**Product: radio-controlled multirotor drone for learning to build, fly and repair**

**Who and why**
- Technical colleges and flying clubs, whose beginners crash often. They need a craft that they can mend at the field and enlarge later.
- 50 a year, sold assembled.

**Must fit what they own**
- Propellers 10 x 4.5 in (254 mm across).
- Three-cell packs, 11.1 V 2,200 mAh, 105 x 34 x 25 mm, 180 g, with XT60 and JST XH plugs.
- Hobby radio gear: three-pin plugs at 2.54 mm pitch, 1 to 2 ms pulses.

**Targets**
- Within 750 x 600 x 200 mm over the turning propellers, for the storage shelves.
- At most 1,000 g ready to fly, without payload.
- Payload 200 g. In steady hover with it, at 11.1 V, every rotor keeps 20% thrust in reserve.
- 6 minutes of hover with payload.
- Holds and changes its heading in hover.
- Warns the pilot before the pack is harmed.
- Survives a 20 g landing, and 50 N sideways on one foot that catches while drifting.
- 15 mm of ground clearance under frame and pack.
- A broken arm is changed at the field in 15 minutes, without glue.
- The same centre later takes at least four rotors of this size.

**Environment**
- Outdoors, 0 to 35 °C, damp grass, no rain.

**Cost**
- Parts and materials at most €200 a craft; no tooling that 50 a year can't repay.

**Maker**
- Small model-aircraft workshop with CNC machines for wood, plastic and metal, a laser, printers, composite lay-up and electronics assembly. Moulders, casters, sheet-metal shops and hobby wholesalers supply the rest.

## Design

**1. What the brief asks of the structure**

I budget 745 g, but a piece-by-piece estimate comes nearer 840 g, so I calculate with 840 g. With payload that is 1.04 kg, or 10.2 N. The load cases are:
- Pack in a 20 g landing: 0.18 kg x 196 m/s² = 35 N, taken as 36 N with its pad.
- One foot that catches: 50 N sideways.
- Full thrust on a full pack: 6.8 N a rotor (thrust coefficient 0.085, 7,600 rpm).

**2. Three rotors and a servo, because of the cost**

Four fixed rotors would steer yaw by their drag alone. They need a fourth motor, speed controller, propeller and arm, and I expect those to cost more than one hobby servo and a small wooden cradle. So three rotors it is, and the front one tilts.

**3. Five stations, to grow within the shelf**

- Six stations at 60° with 10 mm between the tips need a radius of 264 mm. Three arms at 120° would then span 711 x 650 mm over the discs, too much for the 600 allowed either way round.
- Five stations at 72° and radius 225 leave 264.5 - 254 = 10.5 mm between neighbouring tips. The three-arm craft measures 661 x 519 mm.

**4. Plywood, routed**

A €5,000 mould would add €100 to each of a year's 50 craft. Carbon plate is stiffer but dearer, and thrust hardly loads an arm. So the frame is 3 mm birch plywood, with 6 mm in the cradle's cheeks. Routing leaves clean edges for glue, where a laser chars them. It asks for reliefs of 1.1 mm radius at the square inside corners, because a 2 mm cutter can't reach into them. Slots are 0.1 mm wider than the sheet.

**5. Arms that come off with a pair of cutters**

Each arm is a glued box, 40 mm wide and 40 deep at the root. The inside width of 34 mm takes a 27.5 mm motor between the rear walls, and the servo in the front arm. The walls cross-lap into two hub plates that stand 22 mm apart, with the power board between them.

Bolts would need nuts held in that gap. Instead, cable ties keep each arm from sliding out, one above and one below. Full thrust pulls the lower one with about 6.8 N x 162 mm / 25 mm = 44 N, against a rating of 180 N. A 20 g landing pulls the front arm's upper side with about 200 N, so it has two ties there, side by side in one slot of the top plate.

**6. Legs at the roots**

A leg under a motor would pass a 50 N side load into the hub as a turn about the vertical of 50 x 0.162 = 8.1 N m. At the root the lever is at most 12 mm, so it is 0.6 N m.

The side walls run down as feet. Alone, each 3 mm foot would bend across its thickness: 25 N x 55 mm / 30 mm³ = 46 MPa, too near the wood's strength. A brace tabbed between them turns this into push and pull of 50 x 55 / 37 = 74 N, under 3 MPa.

**7. The pack hangs behind the hub's centre**

Three equal thrusts centre 46 mm behind the hub's middle. The pack therefore slides in from behind, between the rear legs, with its middle at 54 mm. It lies on a tray, butts against a stop and is held by two straps. The centre of gravity still comes out only about 18 mm back, so the front rotor carries some 40% of the weight.

**8. Drive**

- A 2212 outrunner of 920 rpm/V gives 0.0104 N m/A. The propeller takes 0.14 N m at 7,600 rpm, so 0.14 / 0.0104 + 0.5 = 14 A, within the 15 A peak.
- The steady rating is 10 A. Hover with payload asks 4.2 N of the front rotor, so about 0.14 x 4.2 / 6.8 / 0.0104 + 0.5 = 8.8 A.
- Each motor has a 20 A speed controller. Flight-board outputs end at 90% throttle.
- Clockwise rotors have left-hand spinner threads, so drag tightens them.

**9. The yaw cradle**

- *Need:* two rotors turn clockwise and one the other way, which leaves about 3.3 N x 0.02 m = 0.066 N m to balance. The front thrust acts 243 mm from the centre of gravity, so 5° of tilt does it. With the payload, which hangs on the side of a clockwise rotor, it is (4.2 + 3.3 - 2.7) N x 0.02 m = 0.096 N m, and about 5.5°. At 30° the tilt gives 0.40 N m, of which at least 0.33 is left for turning.
- *Pivot:* it lies across the thrust line, so thrust does not load the servo. The servo lifts under 100 g, centred less than 40 mm above the pivot: at most 0.1 x 9.81 x 0.04 x sin 30° = 0.02 N m. It gives 0.12 N m steady, and the 19 mm horn on a 31 mm lever makes that 0.20 N m at the cradle.
- *Bearing:* two brass bushes turn on a stainless pin clamped between two posts, with 0.5 mm of end float because glued plywood scatters and swells.
- *Stops:* the cheeks' vee meets the side walls at about 33°.

**10. Supply and leads**

- 14 AWG leads run from the XT60 pair to the power board, and 18 AWG pairs to each speed controller. Their connectors lie in the open under the arms. Plus is on a socket and minus on a pin, so they can't be swapped.
- There is no fuse, since an open one drops the craft. Pulling the main plug is the only hard stop. That puts a hand beside the propellers, so the flight board starts them only on a stick command, and stops them on another or when the signal fails. The shop tries all three on each craft before the propellers go on.
- One speed controller's 5 V feeds flight board, receiver and servo.
- A bought alarm on the balance lead sounds at 3.5 V a cell.

**Making**
- Wood: routed, varnished with the glue joints masked, and glued.
- Hub pillars, bushes, pin: turned; the pin is also ground.
- Flight-board case: printed in PA12, so no mould.
- Flap, foam pads: cut from sheet.
- Flight and power boards: FR4, assembled in the shop.
- Bought: motors with mounts and adapters, propellers, speed controllers, servo, links, receiver, alarm, connectors, straps, ties, screws.

**Assembly and service**
1. Fit the pillars and power board to the bottom plate, glue on the battery bay, and screw on the top plate.
2. Glue each arm around its strips, bulkheads and brace. Fit the motor, and on the front arm the servo, cradle and rod.
3. Slide the arms in and close the ties. Stick on the speed controllers and connect them.
4. Add flight controller, receiver and alarm, then the pack. Join the main plug, try the rotors' start and both stops, and pull it again. Only then fit the propellers. The main plug is joined last.

To change an arm, pull the main plug, then the arm's own plugs, cut its ties and draw it out.

**Check against the brief**
- *Size:* met with the front rotor level, as it is stored: 661 x 519 x 178 mm. The height is missed at full tilt, where that propeller's tip rises to about 214 mm. The flight board levels it for the shelf whenever the rotors stop; even 20° off, it fits: 102 + 56 x cos 20° + 127 x sin 20° = 198 mm.
- *Mass:* to be weighed; 745 g budgeted, about 840 g estimated, and some 10 g of varnish.
- *Payload and reserve:* to be tested. The battery bay takes up the middle under the hub, so the payload hangs beside it, on the side without the alarm. A 20 x 200 mm hook-and-loop strap holds it through two slots in the bottom plate; the strap comes loose in the box, and the model shows its slots. At 40 mm from the middle the payload moves the centre of gravity 0.2 x 40 / 1.04 = 8 mm sideways. The rear rotors then carry about 3.3 and 2.7 N, and the front one 4.2 N of its 5.6 N at 11.1 V, which leaves 25% in reserve. At full tilt this shrinks to about 13%; at the 5.5° of a steady hover it stays at 25%. The sum leaves out the arms in the slipstream and the thinner air at 35 °C, which both cost thrust; with only 0.3 N to spare above the 20%, they have to be reckoned in before release. There is room for 45 x 35 x 40 mm; whether the clubs' payloads are that small is to be asked.
- *Hover time:* to be tested; 2.2 Ah x 0.8 x 60 / 14 A = 7.5 minutes. The 14 A are an estimate, scaled up from 10 A without payload.
- *Heading:* to be tested in flight; the tilt suffices by calculation.
- *Pack warning:* to be tested at flying distance; the alarm gives 95 dB once a cell sinks to 3.5 V.
- *20 g landing:* to be tested. By calculation the weak spot is the upper side of the front arm's root. Rotor and cradle alone pull it with up to 20 N x 162 / 25 = 130 N, and servo and arm add about 70 N, which passes the 180 N of a single tie. The front arm therefore has two upper ties, 2 x 180 = 360 N against 200 N, and one more to cut when it is changed. The tray sees about 15 MPa.
- *50 N on a foot:* to be tested. By calculation the feet see under 3 MPa and the brace about 10; the laps in the hub are not worked out, and must be before the first craft is sold.
- *Clearance:* met, 17 mm under the bay's rails. The loose XT60 pair hangs lower and lies on the ground. In damp grass its contacts get wet and its leads can snag, so it needs a holder on the frame, clear of the propellers; the model doesn't have one yet.
- *Arm change:* needs no glue if a complete spare arm is at hand; the time is to be tested.
- *Growth:* partly met, and missed in one point. Hub and power board have five places, but receiver, main leads and payload occupy the spare ones. Where they move to is still to be worked out, and the model doesn't have it. Four rotors at full throttle would draw 56 A, just over the 55 A of pack and board. With four, the flight board's outputs therefore end at 85% instead of 90%, where a motor takes about 12.8 A: 4 x 12.8 = 51 A.
- *Owners' parts:* met in size: 254 mm propellers pass each other with 10.5 mm between the tips, the bay is 37 mm wide for the 34 mm pack, and the pins stand at 2.54 mm. That the flight board works with 1 to 2 ms pulses isn't shown; it is to be tried on the bench.
- *Damp grass, 0 to 35 °C:* to be tested. Bare plywood would soak up the wet, so it is varnished, edges too, but for the glue joints. The coat takes up some of the slots' 0.1 mm of play, which is to be tried again. Power board and alarm are bare too and need a protective lacquer, which isn't specified yet.
- *Cost:* not costed; a priced parts list has to show whether it keeps to €200. Three rotors, routed wood and bought drives serve it.

design.py (build123d, millimetres) builds the pieces and their assembly, and ends with product, the parts list, where each made piece names the folder of its shop programs. Its other words: bodies: what moves as one, the first standing still; joins: how the copies of a body hold; joints: a tree, each at 0 in the pose drawn; stops: copies that meet at the end of a range; loops: pins that close a linkage; cables: drawn only; order: each copy with the way it comes from, and how far; show: about six seconds of the product at work; in_place: wound, tied or threaded where it sits; limbs: a latch, tab or flap that bends as part of its piece; yearly: how many are made in a year; spec: the ratings, loads, sizes and flows of such a product; turn: leaves its place by turning; drives: what moves each axis; tools: tool points with their payload; balances: it walks, flies, swims or balances. Part 1 of 3:

FILE: design.py
"""Plywood multirotor: a five-station hub with three box arms, the front motor on a yaw cradle."""

import math

from build123d import *


# ---- Plywood and its joints
PLY = 3  # the sheet as measured: every slot follows it
THICK_PLY = 6
PLAY = 0.1  # a slot over its tab
SLOT = PLY + PLAY
RELIEF = 1.1  # radius that frees a tab's corner from the 2 mm cutter
LEAD_IN = 0.5  # flare at the mouth of a cross-lap
TAB = 12

# ---- Hub
STATIONS = 5
ARM_ANGLES = (180, 36, -36)  # front, far rear, near rear
HUB_R, LOBE_W, LOBE_CORNER = 78, 70, 5
HUB_GAP = 22  # between the plates
LAP_R = 63  # where the slots of plate and wall end on each other
TIE_R, TIE_HOLE = 61, 5
FRONT_TIE_SLOT, FRONT_TIE_PITCH = (17, 6), 7  # the front arm has two ties on top, side by side
PAYLOAD_AT, PAYLOAD_PITCH, PAYLOAD_SLOT = (3, 39.5), 23, (23, 2.5)  # for a 20 mm strap beside the battery bay
PILLARS = ((31, 5), (-31, -5))
PILLAR_D, PILLAR_THREAD = 5, 7
M2_CORE, M2_CLEAR, M3_CLEAR = 1.6, 2.2, 3.2
EDGE = 0.3  # chamfer on turned ends

# ---- Arms: x is the radius from the hub's centre, z = 0 the arm's top
ARM_TOP, ARM_W, ARM_DEPTH = 95, 40, 40
ARM_INSIDE = ARM_W - 2 * PLY
WALL_Y = (ARM_W - PLY) / 2
WALL_ROOT, STRIP_END, FRONT_END, REAR_END = 50, 199, 251, 237
REAR_TAPER = 3.5  # degrees by which a rear arm's bottom rises
HOLES, HOLE_D, FINGER = (102, 140, 178), 20, 20
FRONT_WALL_HOLES = ((94, -20, 20), (139, -20, 18), (225, -22, 18))  # x, z, diameter
REAR_WALL_HOLES = ((116, -18, 18), (170, -17, 16))
FOOT_ROOT, FOOT_TIP = (63, 83), (64, 75)
BRACE_X, BRACE_NOTCH = 68, 10  # the web that joins an arm's two feet into one leg
BRACE_TABS = (15, 43)  # above the floor
ROOT_WINDOW = (22, 25)
TIP_DEPTH, TIP_WINDOW = 32, (22, 20)
MOTOR_R = 225
SEAT_L, SEAT_W, SEAT_DROP, SEAT_LAP = 34, 50, 12, 16  # motor plate of a rear arm
SEAT_HOLE = 8  # room for the motor's shaft end
TOP_PLATE_Z = ARM_TOP - ARM_DEPTH / 2 + HUB_GAP / 2
BOTTOM_PLATE_Z = TOP_PLATE_Z - HUB_GAP - PLY
BRACE_H = BOTTOM_PLATE_Z - LEAD_IN

# ---- Battery and its bay: it slides in from behind, lies on the tray and butts against the stop
BATTERY = (105, 34, 25)  # three cells, 2200 mAh
BATTERY_X, BATTERY_EDGE, WRAP, WRAP_RIM = 54, 2.5, 0.9, 3.5
HEADROOM = 4  # from the pack to the arms' undersides
RAIL_X, RAIL_Y, RAIL_L = 17, 20, 52
RAIL_POST, RAIL_TAB, RAIL_BAND, RAIL_SILL = 15, 8, 11, 4  # the sill lies under the tray's tabs
TRAY_L, TRAY_W, DRIVER_WAY = 113, 30, 7  # notched, so that a driver reaches the power board's screws
STRAP_X = (RAIL_X, BATTERY_X)  # the second lies round the pack's centre of mass
STRAP_W, STRAP_T, GRIP_T = 20, 1.2, 2  # hook-and-loop straps, and pads
BATTERY_GRIP = (96, 22)
BATTERY_Z = ARM_TOP - ARM_DEPTH - HEADROOM - BATTERY[2]
TRAY_Z = BATTERY_Z - GRIP_T - PLY
STOP_X, STOP_H, STOP_WINDOW = BATTERY_X - BATTERY[0] / 2 - PLY, BOTTOM_PLATE_Z - TRAY_Z - PLY, (28, 16)  # the pack's plugs pass it
STOP_Z = BOTTOM_PLATE_Z - STOP_H / 2
BAY_W, RAIL_PITCH = 2 * RAIL_Y - PLY, RAIL_L - RAIL_POST

# ---- Yaw cradle
TILT, TILT_STOP = 30, 33  # in flight; on the side walls
PIVOT_Z, PIVOT_D, PIN_D = 7, 4, 3.96
POST_X = (STRIP_END, FRONT_END - PLY)
POST_TAB, POST_CREST, POST_RAIL, POST_STILE = 4, 6.5, 8, 5
CHEEK_TOP, CHEEK_BOSS = 11, 6  # top and boss from the pivot
LEVER, LEVER_BOSS = (31, 6), 5  # the ball's place from the pivot: sideways, up
FLOOR_TONGUE = 32
BUSH_SEAT, BUSH_D, BUSH_FLANGE_D, BUSH_FLANGE = 6, 5.9, 8, 0.6  # glued in with the pin through both, which lines them up
PIN_SCREW, PIN_PITCH, PIN_CORE, PIN_CLEAR = 2.5, 0.45, 2.05, 2.7  # M2.5: a screw at each end clamps the pin to its post
PIN_THREAD, PIN_DRILL = 8, 9.5
PIN_WASHER_D, PIN_WASHER_T = 6, 0.5  # ISO 7089 M2.5, on both faces of each post; the inner ones take the bushes' flanges
END_FLOAT = 0.5  # of the cradle, whose glued plywood scatters and swells between the washers
PIN_L = POST_X[1] - POST_X[0] - PLY - 2 * PIN_WASHER_T
CHEEK_GAP = PIN_L - END_FLOAT - 2 * (BUSH_FLANGE + THICK_PLY)
PIVOT = Pos(MOTOR_R, 0, PIVOT_Z)

# ---- Standard-size servo, its horn and the push rod
SERVO_X, SERVO_Z = 186, -ARM_DEPTH / 2  # the output's axis
SERVO_L, SERVO_W, SERVO_AXIS, SERVO_PLAY = 40.4, 20, 10.1, 0.5
SERVO_DOWN, SERVO_UP, SERVO_COLLAR, SERVO_SPLINE = 26.7, 6.5, 11.6, 15.4  # from the ears' underside
SERVO_EARS, SERVO_EAR_T, SERVO_PITCH = 54.5, 2.5, (49.5, 10)
SERVO_MID = SERVO_AXIS - SERVO_L / 2
GROMMET, GROMMET_Z = (2.5, 4, 3), 4 - SERVO_DOWN  # where its lead leaves
LEAD_NOTCH = (4, 4.5)  # deep and wide: the grommet passes it with the lead folded down
SPLINE_D, SPLINE_THREAD, HORN_R, HORN_T, HORN_TOP = 5.9, 8, 19, 2, 16.6
HORN_RANGE = (-60, 52)  # gives the cradle its TILT to each side
SERVO_BLOCK = (8, 19)  # behind the wall, for the screws
TAPPING_D, TAPPING_PILOT, TAPPING_CLEAR, TAPPING_L = 2.2, 1.6, 2.4, 9.5
BALL_D, BALL_STAND, BALL_L = 4.8, 3.6, 5.8  # ball link; BALL_STAND from its foot to its centre
LINK_L, LINK_BORE_FROM, LINK_LEAN, ROD_L = 11, 4, 25, 24

# ---- 2212 outrunner
MOTOR_KV, MOTOR_AMPS, PEAK_AMPS, IDLE_AMPS, FULL_RPM = 920, 10, 15, 0.5, 7600
TORQUE_PER_AMP = 60 / (2 * math.pi * MOTOR_KV)
MOTOR_D, MOTOR_H, SHAFT_D, SHAFT_TOP = 27.5, 29, 3.175, 42
MOTOR_HOLES = ((8, 0), (-8, 0), (0, 9.5), (0, -9.5))  # M3, the standard 16 x 19 pattern
BASE_H, TUBE_D = 5, 10
STATOR_D, STATOR_Z, STACK, TEETH = 22, 8, 12, 12
MAGNETS, MAGNET_T, AIR_GAP = 14, 1.6, 0.25
RING_Z = (5.6, 22)
BEARING_D, BEARING_W, BEARING_Z = 7.94, 3.57, (1.5, 16.43)  # R2-5
CLIP_GROOVE, CLIP_T = 2.3, 0.6  # DIN 6799 2.3
BELL_CLOCK = (165, 110, 165)
CROSS_T, CROSS_PITCH, CROSS_BORE, CROSS_EYE, CROSS_FLANK = 2.5, 24, 6.5, 4, 15
SINK_D, SINK_HOLE = 6.72, 3.4  # for ISO 10642 M3
WASHER_D, WASHER_T = 7, 0.5  # ISO 7089 M3, between nut and wood

# ---- Collet adapter and 10 x 4.5 propeller; heights from the collet's foot
COLLET_Z = MOTOR_H + 2
COLLET_D, COLLET_CONE, COLLET_L = 8, 6, 23
COLLET_DEPTH, COLLET_PILOT, COLLET_DRILL, SLIT_W, SLIT_L = 11.5, 3, 12.2, 0.6, 10  # reamed for the motor's shaft
STEM_D, STEM_CORE, STEM_THREAD, STEM_LEAD = 6, 5, 9.5, 0.7  # M6
DRIVER_Z, DRIVER_H, DRIVER_D, DRIVER_FOOT_D, DRIVER_TAPER, DRIVER_BORE = 1, 7, 12, 10, 4, 6.2
DRIVER_CONE = COLLET_CONE * (COLLET_D - DRIVER_BORE) / (COLLET_D - STEM_D) - DRIVER_Z
PROP_Z, PROP_HUB_D, PROP_HUB_H = DRIVER_Z + DRIVER_H, 12.5, 7
PROP_RING_D, PROP_RING_H = 8, 3
SPINNER_D, SPINNER_H, SPINNER_BARREL, SPINNER_TIP, SPINNER_OGIVE = 12, 16, 9, 5, 8.75
SPINNER_THREAD, SPINNER_DRILL, TOMMY_D, TOMMY_Z = 9.5, 12, 3, 11
HAND_MARK, HAND_MARK_Z = 0.8, 3  # the groove that tells a left-hand thread
PROP_ANGLES = (61, 115, 53)
BLADE = (  # radius, leading edge, trailing edge, blade angle, thickness
    (5, 3.2, -3.2, 22, 4.5), (14, 4.8, -3, 30, 3.6), (24, 7, -4, 30, 2.8), (36, 9.5, -8, 25, 2.3),
    (50, 11.2, -11.5, 20, 2), (66, 12.4, -13, 15.5, 1.8), (82, 12.2, -12, 12.5, 1.5), (98, 10.6, -9.5, 10.5, 1.3),
    (112, 8, -6.4, 9, 1.1), (122, 5, -3.5, 8.5, 0.9), (127, 2, -1, 8, 0.6))

# ---- Speed controllers; origin under the middle of the heat plate
ESC_PLACES = ((129, 0, 0), (139, 2, 0), (141, -9, 18))  # on each arm: x, y, turn
ESC_W, ESC_H, ESC_ENDS, ESC_PLATE_L = 25, 7.4, (-26, 21), 31
ESC_BOARD_TOP, ESC_PAD_X, ESC_CAPACITOR_Y, SLEEVE_T = 3.2, 17, -1.7, 0.3
TAPE = (28, 16, 1)

# ---- Flight controller
CASE, CASE_WALL, CASE_H, CASE_CORNER = 55, 1.6, 16.2, 2.5
BOARD, BOARD_T, BOARD_CORNER, BOARD_PITCH, BOARD_Z = 51, 1.6, 2, 45, 5  # the usual 45 mm hole square
CASE_SEAM = 0.3  # open, so that the screws clamp the board between the bosses
LAMP_AT, LAMP_WINDOW = (16, -22), 2.5
CASE_SPLIT, CASE_SCREW_Z, BOSS_D, HEAD_POCKET = BOARD_Z + BOARD_T / 2, 9.8, 7.2, 4.6
FLAP_X, FLAP_W, FLAP_TAB, FLAP_T, FLAP_SEAT, FLAP_GAP = 13, 24, (10, 6), 1.5, 1.2, 0.7
SWITCH_X, TRIMMER_X, TRIMMER_PITCH = 16.5, 22.5, 6  # frame-layout switch; roll, pitch and yaw gain
WINDOW_X, SWITCH_WINDOW = 19.5, (11, 19)  # over both, under the flap
DAMPER, DAMPER_PITCH = (15, 15, 2), 34
PITCH, PIN, COLUMNS = 2.54, 0.64, 8  # servo headers
HEADER_HOLE, HEADER_X, HEADER_Y = 1, 2.5, 23.5  # the middle of the face that the plugs meet
PLUG_L, PLUGS = 14, 4
CASE_Z = TOP_PLATE_Z + PLY + DAMPER[2]

# ---- Distribution board
POWER_BOARD, POWER_PITCH, POWER_STAND = 40, 30.5, 3
BRANCH_PADS, BRANCH_HOLE = ((12, -7.5), (14, -1)), 1.6  # plus and minus, in each station's frame
MAIN_PADS, MAIN_HOLE = ((3.8, 0), (-3.8, 0)), 2.8  # plus and minus
POWER_Z = BOTTOM_PLATE_Z + PLY + POWER_STAND
ENTRY = Rot(0, 0, ARM_ANGLES[0] - 360 / STATIONS)  # the spare station by which the main leads come in
LEAD_TIE_R, LEAD_TIE_PITCH = 69, 12

# ---- Receiver, battery plug, low-voltage alarm, ties and leads
RECEIVER, RECEIVER_AT, RECEIVER_TURN = (27, 42, 13), (13, -77), -8
RECEIVER_PINS, RECEIVER_SEAT, RECEIVER_GRIP = (2, -14.5), 6, 25
XT60, XT60_AT, XT60_TURN, XT60_PITCH = (16, 8), (-96, 70), 76, 7.2
XT60_SHROUD, XT60_BACK, XT60_PIN = 16, 9, 3.5
SHRINK_D, SHRINK_L = 5.2, 10  # sleeves over the plugs' solder cups
ALARM, ALARM_AT, SOUNDER = (34, 22, 1.2), (-12, -37), (12, 8.5)  # under the bottom plate
XH_PLUG, XH_PITCH, XH_WALL, XH_DEPTH = (7.5, 10.6, 4.1), 2.5, 0.8, 5  # JST XH, 4 poles
TIE_W, TIE_T, TIE_HEAD = 3.6, 1.2, (6.4, 6.2, 4.6)
MAIN_D, BRANCH_D, PHASE_D, CORE_D = 3.4, 2.2, 1.6, 1.1
SERVO_CORES = ("white", "red", "#2a2022")  # signal, plus, ground
CONTACT_GRIP = 0.04  # by which a plug's contact is tighter than its pin
BULLET_D, BULLET_L, BULLET_X, BULLET_Z, BULLET_PITCH = 5, 16, 189, -19, 5.5  # in the phases of a rear arm
BRANCH_BULLET = ((HOLES[0] + HOLES[1]) / 2, 6, -48)  # in the open under each arm, where two hands unplug it
BRANCH_Z = -18  # of the supply leads in the hub

ON_FLOOR = (Align.CENTER, Align.CENTER, Align.MIN)
HANGING = (Align.CENTER, Align.CENTER, Align.MAX)


def reliefs(sketch):
    """Centres of the reliefs at the square inside corners: a T-bone in a slot for one sheet, else a dog-bone."""
    face, centres = sketch.face(), []
    lines = face.edges().filter_by(GeomType.LINE)
    for corner in (Vector(v) for v in face.vertices()):
        legs = [e @ (1 - end) - corner for e in lines for end in (0, 1) if (e @ end - corner).length < 1e-4]
        if len(legs) != 2:
            continue
        short, long = sorted(legs, key=lambda leg: leg.length)
        a, b = short.normalized(), long.normalized()
        if abs(a.dot(b)) < 0.01 and not face.is_inside(corner + (a + b) * 0.2):
            widths = [leg for leg in legs if abs(leg.length - SLOT) < 0.01]
            centres.append(corner + (a + b - widths[0].normalized()) if widths else corner + (a + b) * 0.7)
    return centres


def lap_slot(depth):
    """Half of a cross-lap: a flared slot from its mouth at the origin toward +x."""
    side = [(-1, SLOT / 2 + LEAD_IN), (0, SLOT / 2 + LEAD_IN), (2 * LEAD_IN, SLOT / 2), (depth, SLOT / 2)]
    return Face(Wire.make_polygon([*((x, -y) for x, y in side), *side[::-1]]))


def near(sketch, *points):
    """The sketch's corners at these points."""
    return [sketch.vertices().sort_by_distance((*p, 0))[0] for p in points]


# ======== Hub

def hub_outline():
    with BuildSketch() as outline:
        with PolarLocations(HUB_R / 2, STATIONS, ARM_ANGLES[0]):
            Rectangle(HUB_R, LOBE_W)
        fillet(outline.vertices(), LOBE_CORNER)
        with PolarLocations(HUB_R, STATIONS, ARM_ANGLES[0]):
            with Locations(*[Location((0, y), 180) for y in (-WALL_Y, WALL_Y)]):
                add(lap_slot(HUB_R - LAP_R), mode=Mode.SUBTRACT)
        with Locations(*PILLARS):
            Circle(M2_CLEAR / 2, mode=Mode.SUBTRACT)
        with PolarLocations(TIE_R, STATIONS, ARM_ANGLES[0]):
            Circle(TIE_HOLE / 2, mode=Mode.SUBTRACT)
    return outline.sketch


def make_top_plate():
    outline = hub_outline()
    with BuildPart() as plate:
        with BuildSketch() as sketch:
            add(outline)
            with Locations(Rot(0, 0, ARM_ANGLES[0]) * Pos(TIE_R, 0)):
                SlotOverall(*FRONT_TIE_SLOT, rotation=90, mode=Mode.SUBTRACT)  # for the front arm's two ties
            with Locations(*reliefs(sketch)):
                Circle(RELIEF, mode=Mode.SUBTRACT)
        extrude(amount=PLY)
    return plate.part


def make_bottom_plate():
    outline = hub_outline()
    with BuildPart() as plate:
        with BuildSketch() as sketch:
            add(outline)
            with Locations((RAIL_X, 0)), GridLocations(RAIL_PITCH, 2 * RAIL_Y, 2, 2):
                Rectangle(RAIL_TAB + PLAY, SLOT, mode=Mode.SUBTRACT)  # for the tray's rails
            with GridLocations(POWER_PITCH, POWER_PITCH, 2, 2):
                Circle(M3_CLEAR / 2, mode=Mode.SUBTRACT)
            with Locations(ENTRY * Pos(LEAD_TIE_R, 0)), GridLocations(0, LEAD_TIE_PITCH, 1, 2):
                Circle(TIE_HOLE / 2, mode=Mode.SUBTRACT)  # for the main leads' tie
            with Locations(PAYLOAD_AT), GridLocations(0, PAYLOAD_PITCH, 1, 2):
                SlotOverall(*PAYLOAD_SLOT, mode=Mode.SUBTRACT)  # for the payload's strap
            with Locations(*reliefs(sketch)):
                Circle(RELIEF, mode=Mode.SUBTRACT)
        extrude(amount=PLY)
    return plate.part


def make_hub_pillar():
    with BuildPart() as pillar:
        Cylinder(PILLAR_D / 2, HUB_GAP, align=ON_FLOOR)
        chamfer(pillar.edges().filter_by(GeomType.CIRCLE), EDGE)
        Cylinder(M2_CORE / 2, HUB_GAP, align=ON_FLOOR, mode=Mode.SUBTRACT)
        with Locations((0, 0, 0), (0, 0, HUB_GAP - PILLAR_THREAD)):
            Cylinder(1, PILLAR_THREAD, align=ON_FLOOR, mode=Mode.SUBTRACT)  # M2
    return pillar.part


def make_tray_rail():
    """A side of the bay: two posts on a band; y = 0 at the tray's underside."""
    height = BOTTOM_PLATE_Z - TRAY_Z
    with BuildPart() as rail:
        with BuildSketch() as sketch:
            with Locations((0, -RAIL_SILL)):
                Rectangle(RAIL_L, height + RAIL_SILL, align=(Align.CENTER, Align.MIN))
            fillet(sketch.vertices().group_by(Axis.Y)[0], 3)
            with Locations((0, RAIL_BAND - RAIL_SILL)):
                RectangleRounded(RAIL_L - 2 * RAIL_POST, 2 * height, 4, align=(Align.CENTER, Align.MIN), mode=Mode.SUBTRACT)
            with GridLocations(RAIL_PITCH, 0, 2, 1):
                with Locations((0, height)):
                    Rectangle(RAIL_TAB, 2 * PLY)
                with Locations((0, PLY / 2)):
                    Rectangle(RAIL_TAB + PLAY, SLOT, mode=Mode.SUBTRACT)
            with Locations((STOP_X + PLY / 2 - RAIL_X, STOP_Z - TRAY_Z)):
                Rectangle(SLOT, TAB + PLAY, mode=Mode.SUBTRACT)
            with Locations(*reliefs(sketch)):
                Circle(RELIEF, mode=Mode.SUBTRACT)
        extrude(amount=PLY)
    return rail.part


def make_battery_tray():
    """Carries the pack over its whole length, and shields it from the ground; x = 0 between the rails' posts."""
    with BuildPart() as tray:
        with BuildSketch() as sketch:
            with Locations((-RAIL_L / 2, 0)):
                Rectangle(TRAY_L, TRAY_W, align=(Align.MIN, Align.CENTER))
            fillet(sketch.vertices().group_by(Axis.X)[-1], 4)
            with GridLocations(RAIL_PITCH, 0, 2, 1):
                Rectangle(RAIL_POST, BAY_W)
                Rectangle(RAIL_TAB, BAY_W + 2 * PLY)
            with Locations((POWER_PITCH / 2 - RAIL_X, 0)), GridLocations(0, POWER_PITCH, 1, 2):
                Circle(DRIVER_WAY / 2, mode=Mode.SUBTRACT)
            with Locations(*reliefs(sketch)):
                Circle(RELIEF, mode=Mode.SUBTRACT)
        extrude(amount=PLY)
    return tray.part


def make_tray_stop():
    """Closes the bay's front, and braces its rails sideways."""
    return bulkhead(STOP_H, STOP_WINDOW, BAY_W)


# ======== Arms

def wall_outline(end, taper, holes):
    """A side wall with its foot, its laps for the hub plates and its notches for the strips; y is the height."""
    heel, bottom = (-ARM_DEPTH + (x - HUB_R) * math.tan(math.radians(taper)) for x in (FOOT_ROOT[1], end))
    root = [(WALL_ROOT, 0), (WALL_ROOT, -ARM_DEPTH)]
    foot = [(FOOT_ROOT[0], -ARM_DEPTH), (FOOT_TIP[0], -ARM_TOP), (FOOT_TIP[1], -ARM_TOP), (FOOT_ROOT[1], heel)]
    with BuildSketch() as wall:
        Polygon(*root, *foot, (end, bottom), (end, 0), align=None)
        fillet(near(wall, *root, *foot), 2)
        with Locations(*[(WALL_ROOT, z + PLY / 2 - ARM_TOP) for z in (TOP_PLATE_Z, BOTTOM_PLATE_Z)]):
            add(lap_slot(LAP_R - WALL_ROOT), mode=Mode.SUBTRACT)
        with Locations((HUB_R, 0), Location((HUB_R, -ARM_DEPTH), taper)), Locations(*[(x - HUB_R, 0) for x in HOLES]):
            Rectangle(FINGER + PLAY, 2 * PLY, mode=Mode.SUBTRACT)
        with Locations((HUB_R + PLY / 2, -ARM_DEPTH / 2), *[(BRACE_X + PLY / 2, z - ARM_TOP) for z in BRACE_TABS]):
            Rectangle(SLOT, TAB + PLAY, mode=Mode.SUBTRACT)
        for x, z, d in holes:
            with Locations((x, z)):
                Circle(d / 2, mode=Mode.SUBTRACT)
    return wall.sketch


def lead_notch():
    """For the servo's lead; origin in the middle of the servo's window."""
    with BuildSketch() as notch:
        with Locations(((SERVO_L + SERVO_PLAY) / 2, 0)):
            SlotOverall(2 * LEAD_NOTCH[0], LEAD_NOTCH[1])
    return notch.sketch


def make_front_wall():
    outline, notch = wall_outline(FRONT_END, 0, FRONT_WALL_HOLES), lead_notch()
    with BuildPart() as wall:
        with BuildSketch() as sketch:
            add(outline)
            with Locations((SERVO_X + SERVO_MID, SERVO_Z)):  # window and screw pilots for a standard-size servo
                RectangleRounded(SERVO_L + SERVO_PLAY, SERVO_W + SERVO_PLAY, 1.2, mode=Mode.SUBTRACT)
                add(notch, mode=Mode.SUBTRACT)
                with GridLocations(*SERVO_PITCH, 2, 2):
                    Circle(TAPPING_PILOT / 2, mode=Mode.SUBTRACT)
            with Locations(*[(x + PLY / 2, z) for x in POST_X for z in (0, -ARM_DEPTH)]):
                Rectangle(SLOT, 2 * POST_TAB, mode=Mode.SUBTRACT)
            with Locations(*reliefs(sketch)):
                Circle(RELIEF, mode=Mode.SUBTRACT)
        extrude(amount=PLY)
    return wall.part


def make_rear_wall():
    outline = wall_outline(REAR_END, REAR_TAPER, REAR_WALL_HOLES)
    with BuildPart() as wall:
        with BuildSketch() as sketch:
            add(outline)
            fillet(near(sketch, (REAR_END, 0), (REAR_END, -TIP_DEPTH)), 5)
            with Locations((STRIP_END + PLY / 2, -TIP_DEPTH / 2)):
                Rectangle(SLOT, TAB + PLAY, mode=Mode.SUBTRACT)
            with Locations(Location((REAR_END, -SEAT_DROP - PLY / 2), 180)):
                add(lap_slot(REAR_END - (MOTOR_R - SEAT_L / 2 + SEAT_LAP)), mode=Mode.SUBTRACT)
            with Locations(*reliefs(sketch)):
                Circle(RELIEF, mode=Mode.SUBTRACT)
        extrude(amount=PLY)
    return wall.part


def make_arm_strip():
    """Top and bottom of every arm; x = 0 at the hub's edge."""
    with BuildPart() as strip:
        with BuildSketch() as sketch:
            Rectangle(STRIP_END - HUB_R, ARM_INSIDE, align=(Align.MIN, Align.CENTER))
            with Locations(*[(x - HUB_R, 0) for x in HOLES]):
                Rectangle(FINGER, ARM_W)
                Circle(HOLE_D / 2, mode=Mode.SUBTRACT)
            with Locations(*reliefs(sketch)):
                Circle(RELIEF, mode=Mode.SUBTRACT)
        extrude(amount=PLY)
    return strip.part


def bulkhead(height, window, width=ARM_INSIDE):
    with BuildPart() as plate:
        with BuildSketch() as sketch:
            Rectangle(width, height)
            Rectangle(width + 2 * PLY, TAB)
            RectangleRounded(*window, 4, mode=Mode.SUBTRACT)
            with Locations(*reliefs(sketch)):
                Circle(RELIEF, mode=Mode.SUBTRACT)
        extrude(amount=PLY)
    return plate.part


def make_root_bulkhead():
    return bulkhead(ARM_DEPTH - 2 * PLY - 0.4, ROOT_WINDOW)  # clears the rising bottom of a rear arm


def make_tip_bulkhead():
    return bulkhead(TIP_DEPTH, TIP_WINDOW)


def make_leg_brace():
    """Stands on the floor between an arm's feet and reaches up to the bottom plate, so that it takes a side load in its own plane."""
    with BuildPart() as brace:
        with BuildSketch() as sketch:
            Rectangle(ARM_INSIDE, BRACE_H, align=(Align.CENTER, Align.MIN))
            with Locations(*[(0, z) for z in BRACE_TABS]):
                Rectangle(ARM_W, TAB)
            with Locations((0, sum(BRACE_TABS) / 2)):
                Circle(HOLE_D / 2, mode=Mode.SUBTRACT)
            with Locations((0, BRACE_H)):
                RectangleRounded(BRACE_NOTCH, 2 * BRACE_NOTCH, 3, mode=Mode.SUBTRACT)  # the lower tie's way
            with Locations(*reliefs(sketch)):
                Circle(RELIEF, mode=Mode.SUBTRACT)
        extrude(amount=PLY)
    return brace.part


def make_motor_plate():
    with BuildPart() as plate:
        with BuildSketch() as sketch:
            RectangleRounded(SEAT_L, SEAT_W, 4)
            with Locations((-SEAT_L / 2, -WALL_Y), (-SEAT_L / 2, WALL_Y)):
                add(lap_slot(SEAT_LAP), mode=Mode.SUBTRACT)
            Circle(SEAT_HOLE / 2, mode=Mode.SUBTRACT)
            with GridLocations(CROSS_PITCH, CROSS_PITCH, 2, 2):
                Circle(M3_CLEAR / 2, mode=Mode.SUBTRACT)
            with Locations(*reliefs(sketch)):
                Circle(RELIEF, mode=Mode.SUBTRACT)
        extrude(amount=PLY)
    return plate.part


# ======== Yaw cradle

def post_outline():
    """A bulkhead of the front arm with a crest for the pivot pin; y = 0 at the arm's top."""
    with BuildSketch() as post:
        with Locations((0, PIVOT_Z)):
            Circle(POST_CREST)
        with Locations((0, -2)):
            Rectangle(4 * POST_CREST, 2)
        make_hull(post.edges())
        with Locations((0, -ARM_DEPTH / 2)):
            Rectangle(ARM_INSIDE, ARM_DEPTH)
            with GridLocations(0, ARM_DEPTH - POST_TAB, 1, 2):
                Rectangle(ARM_W, POST_TAB)
        fillet([v for v in post.vertices() if abs(v.Y) < 0.01 and abs(v.X) < ARM_INSIDE / 2 - 1], 4)
        with Locations((0, PIVOT_Z)):
            Circle(PIN_CLEAR / 2, mode=Mode.SUBTRACT)
    return post.sketch


def make_inner_post():
    outline = post_outline()
    with BuildPart() as post:
        with BuildSketch() as sketch:
            add(outline)
            with Locations((-ARM_INSIDE / 2, SERVO_Z)):
                RectangleRounded(2 * (ARM_INSIDE - POST_STILE), ARM_DEPTH - 2 * POST_RAIL, 4, mode=Mode.SUBTRACT)  # open toward the servo's screws and lead
            with Locations(*reliefs(sketch)):
                Circle(RELIEF, mode=Mode.SUBTRACT)
        extrude(amount=PLY)
    return post.part


def make_nose_post():
    outline = post_outline()
    with BuildPart() as post:
        with BuildSketch() as sketch:
            add(outline)
            with Locations((0, -ARM_DEPTH / 2)):
                Circle(HOLE_D / 2, mode=Mode.SUBTRACT)
            with Locations(*reliefs(sketch)):
                Circle(RELIEF, mode=Mode.SUBTRACT)
        extrude(amount=PLY)
    return post.part


def make_cradle_cheek():
    """Origin on the pivot. The vee underneath meets the side walls at TILT_STOP."""
    keel = -CHEEK_BOSS / math.cos(math.radians(TILT))
    chine = keel + ARM_W / 2 * math.tan(math.radians(TILT))
    ear = (-LEVER[0], LEVER[1] - LEVER_BOSS)
    with BuildPart() as cheek:
        with BuildSketch() as sketch:
            with BuildLine():
                Polyline(ear, (3 - LEVER[0], ear[1]), (-ARM_W / 2 - 2, chine + 1.2), (0, keel), (ARM_W / 2, chine), (ARM_W / 2, CHEEK_TOP), (-LEVER[0], CHEEK_TOP))
                ThreePointArc((-LEVER[0], CHEEK_TOP), (-LEVER[0] - LEVER_BOSS, LEVER[1]), ear)
            make_face()
            fillet(near(sketch, (0, keel)), CHEEK_BOSS)
            fillet(near(sketch, (-ARM_W / 2 - 2, chine)), 1.5)
            with Locations((0, CHEEK_TOP)):
                Rectangle(FLOOR_TONGUE + PLAY, 2 * PLY, mode=Mode.SUBTRACT)
            Circle(BUSH_SEAT / 2, mode=Mode.SUBTRACT)
            with Locations((-LEVER[0], LEVER[1])):
                Circle(M2_CLEAR / 2, mode=Mode.SUBTRACT)
            with Locations(*reliefs(sketch)):
                Circle(RELIEF, mode=Mode.SUBTRACT)
        extrude(amount=THICK_PLY, dir=(0, 0, 1))
    return cheek.part


def make_cradle_floor():
    with BuildPart() as floor:
        with BuildSketch() as sketch:
            Rectangle(CHEEK_GAP, ARM_W)
            Rectangle(CHEEK_GAP + 2 * THICK_PLY, FLOOR_TONGUE)
            Circle(SEAT_HOLE / 2, mode=Mode.SUBTRACT)
            with GridLocations(CROSS_PITCH, CROSS_PITCH, 2, 2):
                Circle(M3_CLEAR / 2, mode=Mode.SUBTRACT)
            with Locations(*reliefs(sketch)):
                Circle(RELIEF, mode=Mode.SUBTRACT)
        extrude(amount=PLY)
    return floor.part


def make_servo_block():
    notch = lead_notch()
    with BuildPart() as block:
        with BuildSketch():
            RectangleRounded(*SERVO_BLOCK, 1.5)
            with Locations((-SERVO_PITCH[0] / 2, 0)):
                add(notch, mode=Mode.SUBTRACT)
            with GridLocations(0, SERVO_PITCH[1], 1, 2):
                Circle(TAPPING_PILOT / 2, mode=Mode.SUBTRACT)
        extrude(amount=PLY)
    return block.part


def make_pivot_bush():
    with BuildPart() as bush:
        Cylinder(BUSH_D / 2, THICK_PLY, align=HANGING)
        chamfer(bush.edges().sort_by(Axis.Z)[0], EDGE)
        Cylinder(BUSH_FLANGE_D / 2, BUSH_FLANGE, align=ON_FLOOR)
        with Locations((0, 0, BUSH_FLANGE)):
            Hole(PIVOT_D / 2)
    return bush.part


def make_pivot_pin():
    """Stands fast between the posts: only the bushes turn on it."""
    pilot = drilled(PIN_CORE, PIN_DRILL)
    with BuildPart() as pin:
        Cylinder(PIN_D / 2, PIN_L, align=ON_FLOOR)
        chamfer(pin.edges().filter_by(GeomType.CIRCLE), EDGE)
        with Locations((0, 0, 0), Location((0, 0, PIN_L), (180, 0, 0))):
            add(pilot, mode=Mode.SUBTRACT)
            Cylinder(PIN_SCREW / 2, PIN_THREAD, align=ON_FLOOR, mode=Mode.SUBTRACT)  # M2.5
    return pin.part


def make_servo_case():
    with BuildPart() as case:
        with BuildSketch():
            with Locations((SERVO_MID, 0)):
                RectangleRounded(SERVO_L, SERVO_W, 1.5)
        extrude(amount=-SERVO_DOWN)
        with Locations((SERVO_AXIS, 0, GROMMET_Z)):
            Box(*GROMMET, align=(Align.MIN, Align.CENTER, Align.CENTER))
        with BuildSketch():
            with Locations((SERVO_MID, 0)):
                RectangleRounded(SERVO_EARS, SERVO_W - 1, 2)
                with GridLocations(*SERVO_PITCH, 2, 2):
                    Circle(TAPPING_CLEAR / 2, mode=Mode.SUBTRACT)  # eyelets
        extrude(amount=SERVO_EAR_T)
        with BuildSketch(Plane.XY.offset(SERVO_EAR_T)) as cover:
            with Locations((SERVO_MID, 0)):
                Rectangle(SERVO_L, SERVO_W - 1)
            fillet(cover.vertices().group_by(Axis.X)[-1], 9)
        extrude(amount=SERVO_UP - SERVO_EAR_T)
        with BuildSketch(Plane.XY.offset(SERVO_UP)):
            Circle(6.5)
            with Locations((-9, 0)):
                Circle(5)
        extrude(amount=SERVO_COLLAR - SERVO_UP)
        with Locations((0, 0, SERVO_COLLAR)):
            Hole(SPLINE_D / 2 + 0.05, 6)
    return case.part


def make_servo_output():
    with BuildPart() as output:
        with Locations((0, 0, SERVO_SPLINE)):
            Cylinder(SPLINE_D / 2, SERVO_SPLINE - SERVO_COLLAR + 5.9, align=HANGING)
            with PolarLocations(SPLINE_D / 2, 25):
                Box(0.5, 0.3, 3.2, align=HANGING, mode=Mode.SUBTRACT)
            Hole(1.5, SPLINE_THREAD)
    return output.part


def make_servo_horn():
    with BuildPart() as horn:
        with BuildSketch(Plane.XY.offset(HORN_TOP)):
            Polygon((-HORN_R, -2.5), (0, -4), (HORN_R, -2.5), (HORN_R, 2.5), (0, 4), (-HORN_R, 2.5), align=None)
            with GridLocations(2 * HORN_R, 0, 2, 1):
                Circle(2.5)
                Circle(1, mode=Mode.SUBTRACT)
            with GridLocations(2 * HORN_R - 12, 0, 2, 1), GridLocations(4, 0, 2, 1):
                Circle(0.75, mode=Mode.SUBTRACT)
        extrude(amount=-HORN_T)
        with Locations((0, 0, HORN_TOP)):
            Cylinder(4.4, HORN_TOP - SERVO_COLLAR - 0.5, align=HANGING)
            Hole(M3_CLEAR / 2)
        with Locations((0, 0, SERVO_SPLINE)):
            Cylinder(SPLINE_D / 2, 4, align=HANGING, mode=Mode.SUBTRACT)
    return horn.part


def make_link_ball():
    """Origin at the ball's centre; its foot points to -z."""
    with BuildPart() as ball:
        Sphere(BALL_D / 2)
        split(bisect_by=Plane.XY.offset(BALL_L - BALL_STAND), keep=Keep.BOTTOM)
        with Locations((0, 0, -BALL_STAND)):
            Cylinder(1.4, BALL_L, align=ON_FLOOR)
            Cone(2.2, 1.4, 1.8, align=ON_FLOOR)
        Cylinder(1.02, 3 * BALL_L, mode=Mode.SUBTRACT)
    return ball.part


def make_link_socket():
    """Origin at the ball's centre; its neck points to +x."""
    with BuildPart() as socket:
        Cylinder(3.6, 2)
        with BuildSketch(Plane.YZ.offset(3)):
            Rectangle(3.2, 1.8)
        extrude(amount=1.5)
        with Locations(Plane.YZ.offset(LINK_BORE_FROM - 0.5)):
            Cylinder(1.8, LINK_L - LINK_BORE_FROM + 0.5, align=ON_FLOOR)
        with Locations(Plane.YZ.offset(LINK_BORE_FROM)):
            Cylinder(1, LINK_L, align=ON_FLOOR, mode=Mode.SUBTRACT)  # M2
        Sphere(BALL_D / 2 + 0.03, mode=Mode.SUBTRACT)
    return socket.part


def make_push_rod():
    with BuildPart() as rod:
        Cylinder(1, ROD_L, align=HANGING)
        chamfer(rod.edges().filter_by(GeomType.CIRCLE), 0.2)
    return rod.part


# ======== Motor: origin in the middle of its mounting face

def ring(outside, inside, z, height):
    with BuildPart() as part:
        with BuildSketch(Plane.XY.offset(z)):
            Circle(outside / 2)
            Circle(inside / 2, mode=Mode.SUBTRACT)
        extrude(amount=height)
    return part.part


def make_motor_base():
    with BuildPart() as base:
        Cylinder(MOTOR_D / 2, BASE_H, align=ON_FLOOR)
        chamfer(base.edges().sort_by(Axis.Z)[0], 1.5)
        Cylinder(TUBE_D / 2, STATOR_Z + STACK, align=ON_FLOOR)
        with Locations((0, 0, 2)), PolarLocations(MOTOR_D / 2, 4, 45):
            Box(9, 7, BASE_H - 2, align=ON_FLOOR, mode=Mode.SUBTRACT)  # vents; the leads leave by one
        with Locations(*MOTOR_HOLES):
            Cylinder(1.5, BASE_H, align=ON_FLOOR, mode=Mode.SUBTRACT)
        Cylinder(3.3, MOTOR_H, align=ON_FLOOR, mode=Mode.SUBTRACT)
        Cylinder(BEARING_D / 2, BEARING_Z[0] + BEARING_W, align=ON_FLOOR, mode=Mode.SUBTRACT)
        with Locations((0, 0, BEARING_Z[1])):
            Cylinder(BEARING_D / 2, BEARING_W, align=ON_FLOOR, mode=Mode.SUBTRACT)
    return base.part


def make_motor_stator():
    with BuildPart() as stator:
        with BuildSketch(Plane.XY.offset(STATOR_Z)):
            Circle(STATOR_D / 2)
            Circle(STATOR_D / 2 - 0.8, mode=Mode.SUBTRACT)
            with PolarLocations(STATOR_D / 2, TEETH, 180 / TEETH):
                Rectangle(3, 1.4, mode=Mode.SUBTRACT)
            Circle(TUBE_D / 2 + 1.2)
            with PolarLocations(8.3, TEETH):
                Rectangle(4.6, 1.6)
            Circle(TUBE_D / 2, mode=Mode.SUBTRACT)
        extrude(amount=STACK)
    return stator.part


def make_motor_windings():
    with BuildPart() as windings:
        with BuildSketch(Plane.XY.offset(STATOR_Z - 1.8)):
            with PolarLocations(0, TEETH):
                Polygon((6.4, -1.5), (9.8, -2.3), (9.8, 2.3), (6.4, 1.5), align=None)
        extrude(amount=STACK + 3.6)
        with BuildSketch(Plane.XY.offset(STATOR_Z - 1.8)):
            Circle(7.5)
            Circle(6, mode=Mode.SUBTRACT)  # links from coil to coil
        extrude(amount=0.8)
        with Locations((0, 0, STATOR_Z)), PolarLocations(8.3, TEETH):
            Box(4.6, 1.6, STACK, align=ON_FLOOR, mode=Mode.SUBTRACT)
    return windings.part


def make_bearing_outer():
    with BuildPart() as race:
        add(ring(BEARING_D, 4.7, 0, BEARING_W))
        with Locations((0, 0, 0), (0, 0, BEARING_W)):
            Cylinder(3.4, 0.4, mode=Mode.SUBTRACT)  # the shields lie deeper
    return race.part


def make_bearing_inner():
    return ring(4.6, SHAFT_D, 0, BEARING_W)


def make_motor_magnets():
    inside = STATOR_D + 2 * AIR_GAP
    with BuildPart() as magnets:
        add(ring(inside + 2 * MAGNET_T, inside, STATOR_Z - 0.5, STACK + 1))
        with PolarLocations(inside / 2, MAGNETS):
            Box(2 * MAGNET_T - 0.6, 1, 2 * MOTOR_H, mode=Mode.SUBTRACT)  # glue fills the rest of each gap
    return magnets.part


def make_motor_ring():
    return ring(MOTOR_D, STATOR_D + 2 * (AIR_GAP + MAGNET_T), RING_Z[0], RING_Z[1] - RING_Z[0])


def make_motor_cap():
    r, z = MOTOR_D / 2, RING_Z[1]
    with BuildPart() as cap:
        with BuildSketch(Plane.XZ):
            Polygon((SHAFT_D / 2, STATOR_Z + STACK), (2.3, STATOR_Z + STACK), (4, z), (4, z + 3), (6, z + 3), (r - 1.8, z + 0.6), (r - 1.8, z - 1.2),
                    (r - 0.9, z - 1.2), (r - 0.9, z), (r, z), (r, z + 1.5), (6, z + 4.5), (4, z + 4.5), (4, MOTOR_H), (SHAFT_D / 2, MOTOR_H), align=None)
        revolve(axis=Axis.Z)
        with Locations((0, 0, z + 0.5)), PolarLocations(8.3, 3):
            Cylinder(3.2, 6, align=ON_FLOOR, mode=Mode.SUBTRACT)  # cooling holes
    return cap.part


def make_motor_shaft():
    with BuildPart() as shaft:
        with Locations((0, 0, SHAFT_TOP)):
            Cylinder(SHAFT_D / 2, SHAFT_TOP + 0.5, align=HANGING)
        chamfer(shaft.edges().filter_by(GeomType.CIRCLE), 0.3)
        add(ring(2 * SHAFT_D, CLIP_GROOVE, BEARING_Z[0] - 0.3 - CLIP_T, CLIP_T), mode=Mode.SUBTRACT)
    return shaft.part


def make_motor_washer():
    return ring(4.6, SHAFT_D + 0.05, BEARING_Z[0] - 0.3, 0.3)


def make_cross_plate():
    reach, flank = CROSS_PITCH / math.sqrt(2), math.radians(CROSS_FLANK)
    x, y = reach + CROSS_EYE * math.sin(flank), CROSS_EYE * math.cos(flank)
    root = y + x * math.tan(flank)
    with BuildPart() as plate:
        with BuildSketch() as sketch:
            with PolarLocations(0, 4):
                Polygon((0, -root), (x, -y), (x, y), (0, root), align=None)
            fillet([v for v in sketch.vertices() if Vector(v).length < reach - 2], 3)
            with PolarLocations(reach, 4):
                Circle(CROSS_EYE)
                Circle(M3_CLEAR / 2, mode=Mode.SUBTRACT)
            Circle(CROSS_BORE / 2, mode=Mode.SUBTRACT)
        extrude(amount=CROSS_T)
        with Locations(*[Location((x, y, 0), (180, 0, 0)) for x, y in MOTOR_HOLES]):
            CounterSinkHole(SINK_HOLE / 2, SINK_D / 2, counter_sink_angle=90)
    return plate.part


# ======== Propeller and adapter

def cone_d(z):
    """The collet's diameter at this height on its cone."""
    return COLLET_D - (COLLET_D - STEM_D) * z / COLLET_CONE


def drill_point(d):
    return d / 2 / math.tan(math.radians(59))


def drilled(d, depth):
    """What a twist drill takes out, going up from z = 0."""
    with BuildPart() as hole:
        with BuildSketch(Plane.XZ):
            Polygon((0, 0), (d / 2, 0), (d / 2, depth), (0, depth + drill_point(d)), align=None)
        revolve(axis=Axis.Z)
    return hole.part


def make_collet():
    with BuildPart() as collet:
        with BuildSketch(Plane.XZ):
            Polygon((0, 0), (COLLET_D / 2, 0), (STEM_D / 2, COLLET_CONE), (STEM_D / 2, COLLET_L - STEM_LEAD), (STEM_D / 2 - STEM_LEAD, COLLET_L), (0, COLLET_L), align=None)
        revolve(axis=Axis.Z)
        Cylinder(SHAFT_D / 2, COLLET_DEPTH, align=ON_FLOOR, mode=Mode.SUBTRACT)
        add(drilled(COLLET_PILOT, COLLET_DRILL), mode=Mode.SUBTRACT)
        Box(2 * COLLET_D, SLIT_W, SLIT_L, align=ON_FLOOR, mode=Mode.SUBTRACT)
    return collet.part


def make_prop_driver():
    """Closes the collet's cone as the spinner draws the stem up through it: 1.5 N m on the spinner grip the shaft with about 0.8 N m."""
    with BuildPart() as driver:
        with BuildSketch(Plane.XZ):
            Polygon((cone_d(DRIVER_Z) / 2, 0), (DRIVER_FOOT_D / 2, 0), (DRIVER_D / 2, DRIVER_TAPER), (DRIVER_D / 2, DRIVER_H),
                    (DRIVER_BORE / 2, DRIVER_H), (DRIVER_BORE / 2, DRIVER_CONE), align=None)
        revolve(axis=Axis.Z)
    return driver.part


def make_spinner():
    with BuildPart() as spinner:
        with BuildSketch(Plane.XZ):
            with BuildLine():
                Polyline((SPINNER_TIP / 2, SPINNER_H), (0, SPINNER_H), (0, 0), (SPINNER_D / 2, 0), (SPINNER_D / 2, SPINNER_BARREL))
                RadiusArc((SPINNER_D / 2, SPINNER_BARREL), (SPINNER_TIP / 2, SPINNER_H), -SPINNER_OGIVE)
            make_face()
        revolve(axis=Axis.Z)
        Cylinder(STEM_D / 2, SPINNER_THREAD, align=ON_FLOOR, mode=Mode.SUBTRACT)  # M6
        add(drilled(STEM_CORE, SPINNER_DRILL), mode=Mode.SUBTRACT)
        with Locations(Plane.YZ), Locations((0, TOMMY_Z)):
            Cylinder(TOMMY_D / 2, SPINNER_D, mode=Mode.SUBTRACT)  # for the tightening bar
    return spinner.part


def hand_marked(piece, diameter, z):
    """For a clockwise rotor, whose drag then tightens the spinner: the same piece with a left-hand thread, and a groove that says so."""
    groove = ring(2 * diameter, diameter - HAND_MARK, z, HAND_MARK)
    with BuildPart() as marked:
        add(piece)
        add(groove, mode=Mode.SUBTRACT)
    return marked.part


def make_left_hand_collet():
    return hand_marked(make_collet(), STEM_D, COLLET_L - STEM_THREAD - HAND_MARK)


def make_left_hand_spinner():
    return hand_marked(make_spinner(), SPINNER_D, HAND_MARK_Z)


def blade_section(radius, lead, trail, angle, thickness):
    """A cambered aerofoil across the blade, the leading edge toward +y and up."""
    slope = math.tan(math.radians(angle))

    def point(share, lift):
        y = lead + (trail - lead) * share
        camber = 0.16 * share * (1 - share) * (lead - trail)
        return Vector(radius, y, PROP_HUB_H / 2 + y * slope + camber + lift * thickness / 2)

    shape = ((0.05, 0.6), (0.3, 1), (0.65, 0.7))
    skin = Edge.make_spline([point(1, 0.15), *(point(s, t) for s, t in shape[::-1]), point(0, 0), *(point(s, -t) for s, t in shape), point(1, -0.15)],
                            parameters=[0, 0.17, 0.34, 0.46, 0.5, 0.54, 0.66, 0.83, 1])
    return Face(Wire([skin, Edge.make_line(skin @ 1, skin @ 0)]))


def make_left_propeller():
    """Turns counter-clockwise, seen from above."""
    with BuildPart() as blade:
        loft([blade_section(*row) for row in BLADE])
    with BuildPart() as propeller:
        Cylinder(PROP_HUB_D / 2, PROP_HUB_H, align=ON_FLOOR)
        with PolarLocations(0, 2):
            add(blade.part)
        Cylinder(STEM_D / 2 + 0.1, PROP_HUB_H, align=ON_FLOOR, mode=Mode.SUBTRACT)
        Cylinder(PROP_RING_D / 2, PROP_RING_H, align=ON_FLOOR, mode=Mode.SUBTRACT)
    return propeller.part


def make_right_propeller():
    """Turns clockwise, seen from above."""
    left = make_left_propeller()
    with BuildPart() as propeller:
        add(left)
        mirror(about=Plane.XZ, mode=Mode.REPLACE)
    return propeller.part


def make_bore_ring():
    return ring(PROP_RING_D, STEM_D + 0.05, 0, PROP_RING_H)


# ======== Speed controller

def make_esc_sleeve():
    rows = ((ESC_ENDS[0], ESC_W - 3, ESC_H), (-ESC_PAD_X - 2, ESC_W - 1.1, ESC_H), (1 - ESC_PAD_X, ESC_W, ESC_H), (ESC_PAD_X - 1, ESC_W, ESC_H),
            (ESC_PAD_X + 2, ESC_W - 1.1, ESC_H - 1), (ESC_ENDS[1], ESC_W - 3, ESC_H - 1.6))  # shrunk in round the board's ends
    with BuildPart() as sleeve:
        for inset, mode in ((0, Mode.ADD), (SLEEVE_T, Mode.SUBTRACT)):
            for x, width, height in rows:
                with BuildSketch(Plane.YZ.offset(x)):
                    with Locations((0, height / 2)):
                        RectangleRounded(width - 2 * inset, height - 2 * inset, 1.2 - inset)
            loft(ruled=True, mode=mode)
    return sleeve.part


def make_esc_board():
    with BuildPart() as board:
        with Locations((0.5, 0, ESC_BOARD_TOP)):
            Box(2 * ESC_PAD_X + 3, ESC_W - 1.8, 1.4, align=HANGING)
        with Locations((0, 0, ESC_BOARD_TOP)), GridLocations(12, 7, 2, 3):
            Box(6, 5, 1.8, align=ON_FLOOR)  # six transistors
        with Locations((4, 0, SLEEVE_T)):
            Box(7, 7, 1.5, align=ON_FLOOR)  # processor
        with Locations((-9, 0, SLEEVE_T)), GridLocations(0, 9, 1, 2):
            Box(6.5, 6, 1.5, align=ON_FLOOR)  # 5 V regulators
    return board.part


def make_esc_plate():
    with BuildPart() as plate:
        with BuildSketch(Plane.XY.offset(ESC_H - SLEEVE_T)):
            RectangleRounded(ESC_PLATE_L, ESC_W - 2.4, 1)
        extrude(amount=ESC_BOARD_TOP + 1.8 + SLEEVE_T - ESC_H)
    return plate.part


def make_esc_capacitor():
    with BuildPart() as capacitor:
        with Locations(Location((-ESC_PAD_X - 4.2, ESC_CAPACITOR_Y, ESC_H / 2), (90, 0, 0))):
            Cylinder(3.2, 9)
        fillet(capacitor.edges().filter_by(GeomType.CIRCLE), 0.6)
        with Locations((-ESC_PAD_X - 1, ESC_CAPACITOR_Y, ESC_BOARD_TOP)), GridLocations(0, 2.5, 1, 2):
            Box(5, 0.6, 0.6, align=ON_FLOOR)  # leads
    return capacitor.part


def pad(length, width, thickness):
    with BuildPart() as part:
        with BuildSketch():
            RectangleRounded(length, width, 2)
        extrude(amount=thickness)
    return part.part


def make_esc_tape():
    return pad(*TAPE)


# ======== Flight controller

def make_case_damper():
    return pad(*DAMPER)


def make_case_base():
    with BuildPart() as base:
        with BuildSketch():
            RectangleRounded(CASE, CASE, CASE_CORNER)
        extrude(amount=CASE_SPLIT)
        chamfer(base.edges().group_by(Axis.Z)[0], 0.5)
        with BuildSketch(Plane.XY.offset(CASE_WALL)):
            RectangleRounded(CASE - 2 * CASE_WALL, CASE - 2 * CASE_WALL, CASE_CORNER - CASE_WALL)
        extrude(amount=CASE_SPLIT, mode=Mode.SUBTRACT)
        with Locations((0, 0, BOARD_Z)), GridLocations(BOARD_PITCH, BOARD_PITCH, 2, 2):
            Cylinder(BOSS_D / 2, BOARD_Z - 1, align=HANGING)
            Hole(0.8 * TAPPING_D / 2)
    return base.part


def flap_outline(gap):
    with BuildSketch() as outline:
        with Locations((FLAP_X - gap, 0)):
            Rectangle(CASE / 2 - FLAP_X + 2 * gap, FLAP_W + 2 * gap, align=(Align.MIN, Align.CENTER))
            Rectangle(FLAP_TAB[0], FLAP_TAB[1] + 2 * gap, align=(Align.MAX, Align.CENTER))
        fillet(outline.vertices(), 0.6)
    return outline.sketch


def make_case_lid():
    roof, seat = CASE_H - CASE_WALL, flap_outline(FLAP_GAP)
    with BuildPart() as lid:
        with BuildSketch(Plane.XY.offset(CASE_SPLIT + CASE_SEAM)):
            RectangleRounded(CASE, CASE, CASE_CORNER)
        extrude(amount=CASE_H - CASE_SPLIT - CASE_SEAM)
        fillet(lid.edges().group_by(Axis.Z)[-1], 0.8)
        with BuildSketch():
            RectangleRounded(CASE - 2 * CASE_WALL, CASE - 2 * CASE_WALL, CASE_CORNER - CASE_WALL)
        extrude(amount=roof, mode=Mode.SUBTRACT)
        with Locations((CASE / 4 - 0.5, 0, roof)):
            Box(CASE / 2 - 1, FLAP_W + 4, FLAP_SEAT, align=HANGING)  # floor of the flap's seat
        with Locations((0, 0, BOARD_Z + BOARD_T)), GridLocations(BOARD_PITCH, BOARD_PITCH, 2, 2):
            Cylinder(BOSS_D / 2, roof - BOARD_Z - BOARD_T, align=ON_FLOOR)
        with Locations((0, 0, CASE_H)), GridLocations(BOARD_PITCH, BOARD_PITCH, 2, 2):
            CounterBoreHole(TAPPING_CLEAR / 2, HEAD_POCKET / 2, CASE_H - CASE_SCREW_Z)
        with Locations((HEADER_X, 0, roof)), GridLocations(0, CASE, 1, 2):
            Box(COLUMNS * PITCH + 1, 6, CASE_H, align=HANGING, mode=Mode.SUBTRACT)  # for the plugs
        with BuildSketch(Plane.XY.offset(CASE_H)):
            add(seat)
        extrude(amount=-FLAP_SEAT, mode=Mode.SUBTRACT)
        with BuildSketch(Plane.XY.offset(CASE_H)):
            with Locations((WINDOW_X, 0)):
                RectangleRounded(*SWITCH_WINDOW, 1)
        extrude(amount=-2 * CASE_WALL, mode=Mode.SUBTRACT)
        with Locations(Location((LAMP_AT[0], -CASE / 2, CASE_SPLIT + CASE_SEAM + LAMP_WINDOW), (90, 0, 0))):
            Cylinder(LAMP_WINDOW / 2, 2 * CASE_WALL + 0.2, mode=Mode.SUBTRACT)
    return lid.part


def make_switch_flap():
    """Rubber, glued by its tab; a fingernail bends it up to reach the frame-layout switch and the gain trimmers."""
    outline = flap_outline(0)
    with BuildPart() as flap:
        extrude(outline, amount=FLAP_T)
    return flap.part


def header_holes():
    """The tails of one header from the middle of its face: signal, plus and minus for each column."""
    return [[((k - (COLUMNS - 1) / 2) * PITCH, -PITCH * (row + 1.6)) for row in (2, 1, 0)] for k in range(COLUMNS)]


HEADER_PLACES = (Pos(HEADER_X, HEADER_Y), Pos(HEADER_X, -HEADER_Y) * Rot(0, 0, 180))  # outputs, inputs


def make_flight_board():
    with BuildPart() as board:
        with BuildSketch():
            RectangleRounded(BOARD, BOARD, BOARD_CORNER)
            with GridLocations(BOARD_PITCH, BOARD_PITCH, 2, 2):
                Circle(TAPPING_CLEAR / 2, mode=Mode.SUBTRACT)
            with Locations(*HEADER_PLACES), Locations(*[p for column in header_holes() for p in column]):
                Circle(HEADER_HOLE / 2, mode=Mode.SUBTRACT)
        extrude(amount=BOARD_T)
    return board.part

def make_servo_header():
    """Three rows of angled pins at 2.54 mm; origin on the board, in the middle of the face."""
    with BuildPart() as header:
        Box(COLUMNS * PITCH, PITCH, 3 * PITCH, align=(Align.CENTER, Align.MAX, Align.MIN))
        for column in header_holes():
            for row, (x, y) in zip((2, 1, 0), column):
                z = (row + 0.5) * PITCH
                with Locations((x, y - PIN / 2, z)):
                    Box(PIN, 6 - y + PIN / 2, PIN, align=(Align.CENTER, Align.MIN, Align.CENTER))
                with Locations((x, y, z)):
                    Box(PIN, PIN, z + BOARD_T + 1.2, align=HANGING)
    return header.part


def make_servo_plug():
    """Origin in the middle of its mouth; the lead leaves toward +z."""
    with BuildPart() as plug:
        with BuildSketch() as section:
            Rectangle(PITCH - 0.08, 3 * PITCH - 0.1)
            chamfer(section.vertices().group_by(Axis.X)[0], 0.5)  # key
        extrude(amount=PLUG_L)
        with GridLocations(0, PITCH, 1, 3):
            Box(PIN - CONTACT_GRIP, PIN - CONTACT_GRIP, 7, align=ON_FLOOR, mode=Mode.SUBTRACT)
    return plug.part


def branch_pads(angle):
    return [(Rot(0, 0, angle) * Pos(*p)).position for p in BRANCH_PADS]


STATION_ANGLES = [ARM_ANGLES[0] + k * 360 / STATIONS for k in range(STATIONS)]


def make_power_board():
    with BuildPart() as board:
        with BuildSketch():
            RectangleRounded(POWER_BOARD, POWER_BOARD, BOARD_CORNER)
            with GridLocations(POWER_PITCH, POWER_PITCH, 2, 2):
                Circle(M3_CLEAR / 2, mode=Mode.SUBTRACT)
            with Locations(*[p for angle in STATION_ANGLES for p in branch_pads(angle)]):
                Circle(BRANCH_HOLE / 2, mode=Mode.SUBTRACT)
            with Locations(*MAIN_PADS):
                Circle(MAIN_HOLE / 2, mode=Mode.SUBTRACT)
        extrude(amount=BOARD_T)
    return board.part


# ======== Receiver, battery, plugs and ties

def make_receiver_case():
    with BuildPart() as case:
        Box(*RECEIVER, align=ON_FLOOR)
        fillet(case.edges(), 1.2)
        with Locations((0, 0, RECEIVER[2] / 2)):
            Box(*(size - 2.4 for size in RECEIVER), mode=Mode.SUBTRACT)
        with Locations((*RECEIVER_PINS, RECEIVER[2])):
            Box(6 * PITCH + 0.8, 3 * PITCH + 1, 4, mode=Mode.SUBTRACT)
    return case.part


def make_receiver_board():
    with BuildPart() as board:
        with Locations((0, 0, 1.2)):
            Box(RECEIVER[0] - 2.4, RECEIVER[1] - 2.4, 1.2, align=ON_FLOOR)
            with Locations((0, 9, 0)):
                Box(15, 15, 3.5, align=ON_FLOOR)  # radio under its shield
        with Locations((*RECEIVER_PINS, RECEIVER_SEAT)):
            Box(6 * PITCH, 3 * PITCH, RECEIVER_SEAT - 2, align=HANGING)
            with GridLocations(PITCH, PITCH, 6, 3):
                Box(PIN, PIN, 6, align=ON_FLOOR)
    return board.part


def make_receiver_grip():
    return pad(RECEIVER[0] - 1, RECEIVER_GRIP, GRIP_T)


def make_battery_grip():
    return pad(*BATTERY_GRIP, GRIP_T)


CELL = (BATTERY[0] - 3 * WRAP, BATTERY[1] - 2 * WRAP, (BATTERY[2] - 2 * WRAP) / 3)


def make_battery_cells():
    with BuildPart() as cells:
        with BuildSketch(Plane.YZ):
            with Locations((0, BATTERY[2] / 2)), GridLocations(0, CELL[2], 1, 3):
                RectangleRounded(CELL[1], CELL[2], BATTERY_EDGE)
        extrude(amount=CELL[0] / 2, both=True)
    return cells.part


def make_battery_wrap():
    with BuildPart() as wrap:
        Box(*BATTERY, align=ON_FLOOR)
        fillet(wrap.edges(), BATTERY_EDGE)
        with BuildSketch(Plane.YZ):
            with Locations((0, BATTERY[2] / 2)):
                RectangleRounded(CELL[1], 3 * CELL[2], BATTERY_EDGE)
        extrude(amount=CELL[0] / 2, both=True, mode=Mode.SUBTRACT)
        with Locations((-BATTERY[0] / 2, 0, BATTERY[2] / 2)):
            Box(6, BATTERY[1] - 7, 8, mode=Mode.SUBTRACT)  # where the leads leave
        with BuildSketch(Plane.YZ.offset(BATTERY[0] / 2)):
            with Locations((0, BATTERY[2] / 2)):
                RectangleRounded(BATTERY[1] - 2 * WRAP_RIM, BATTERY[2] - 2 * WRAP_RIM, BATTERY_EDGE)
        extrude(amount=-WRAP / 2, mode=Mode.SUBTRACT)  # the sleeve's rim, shrunk over the end cap
    return wrap.part
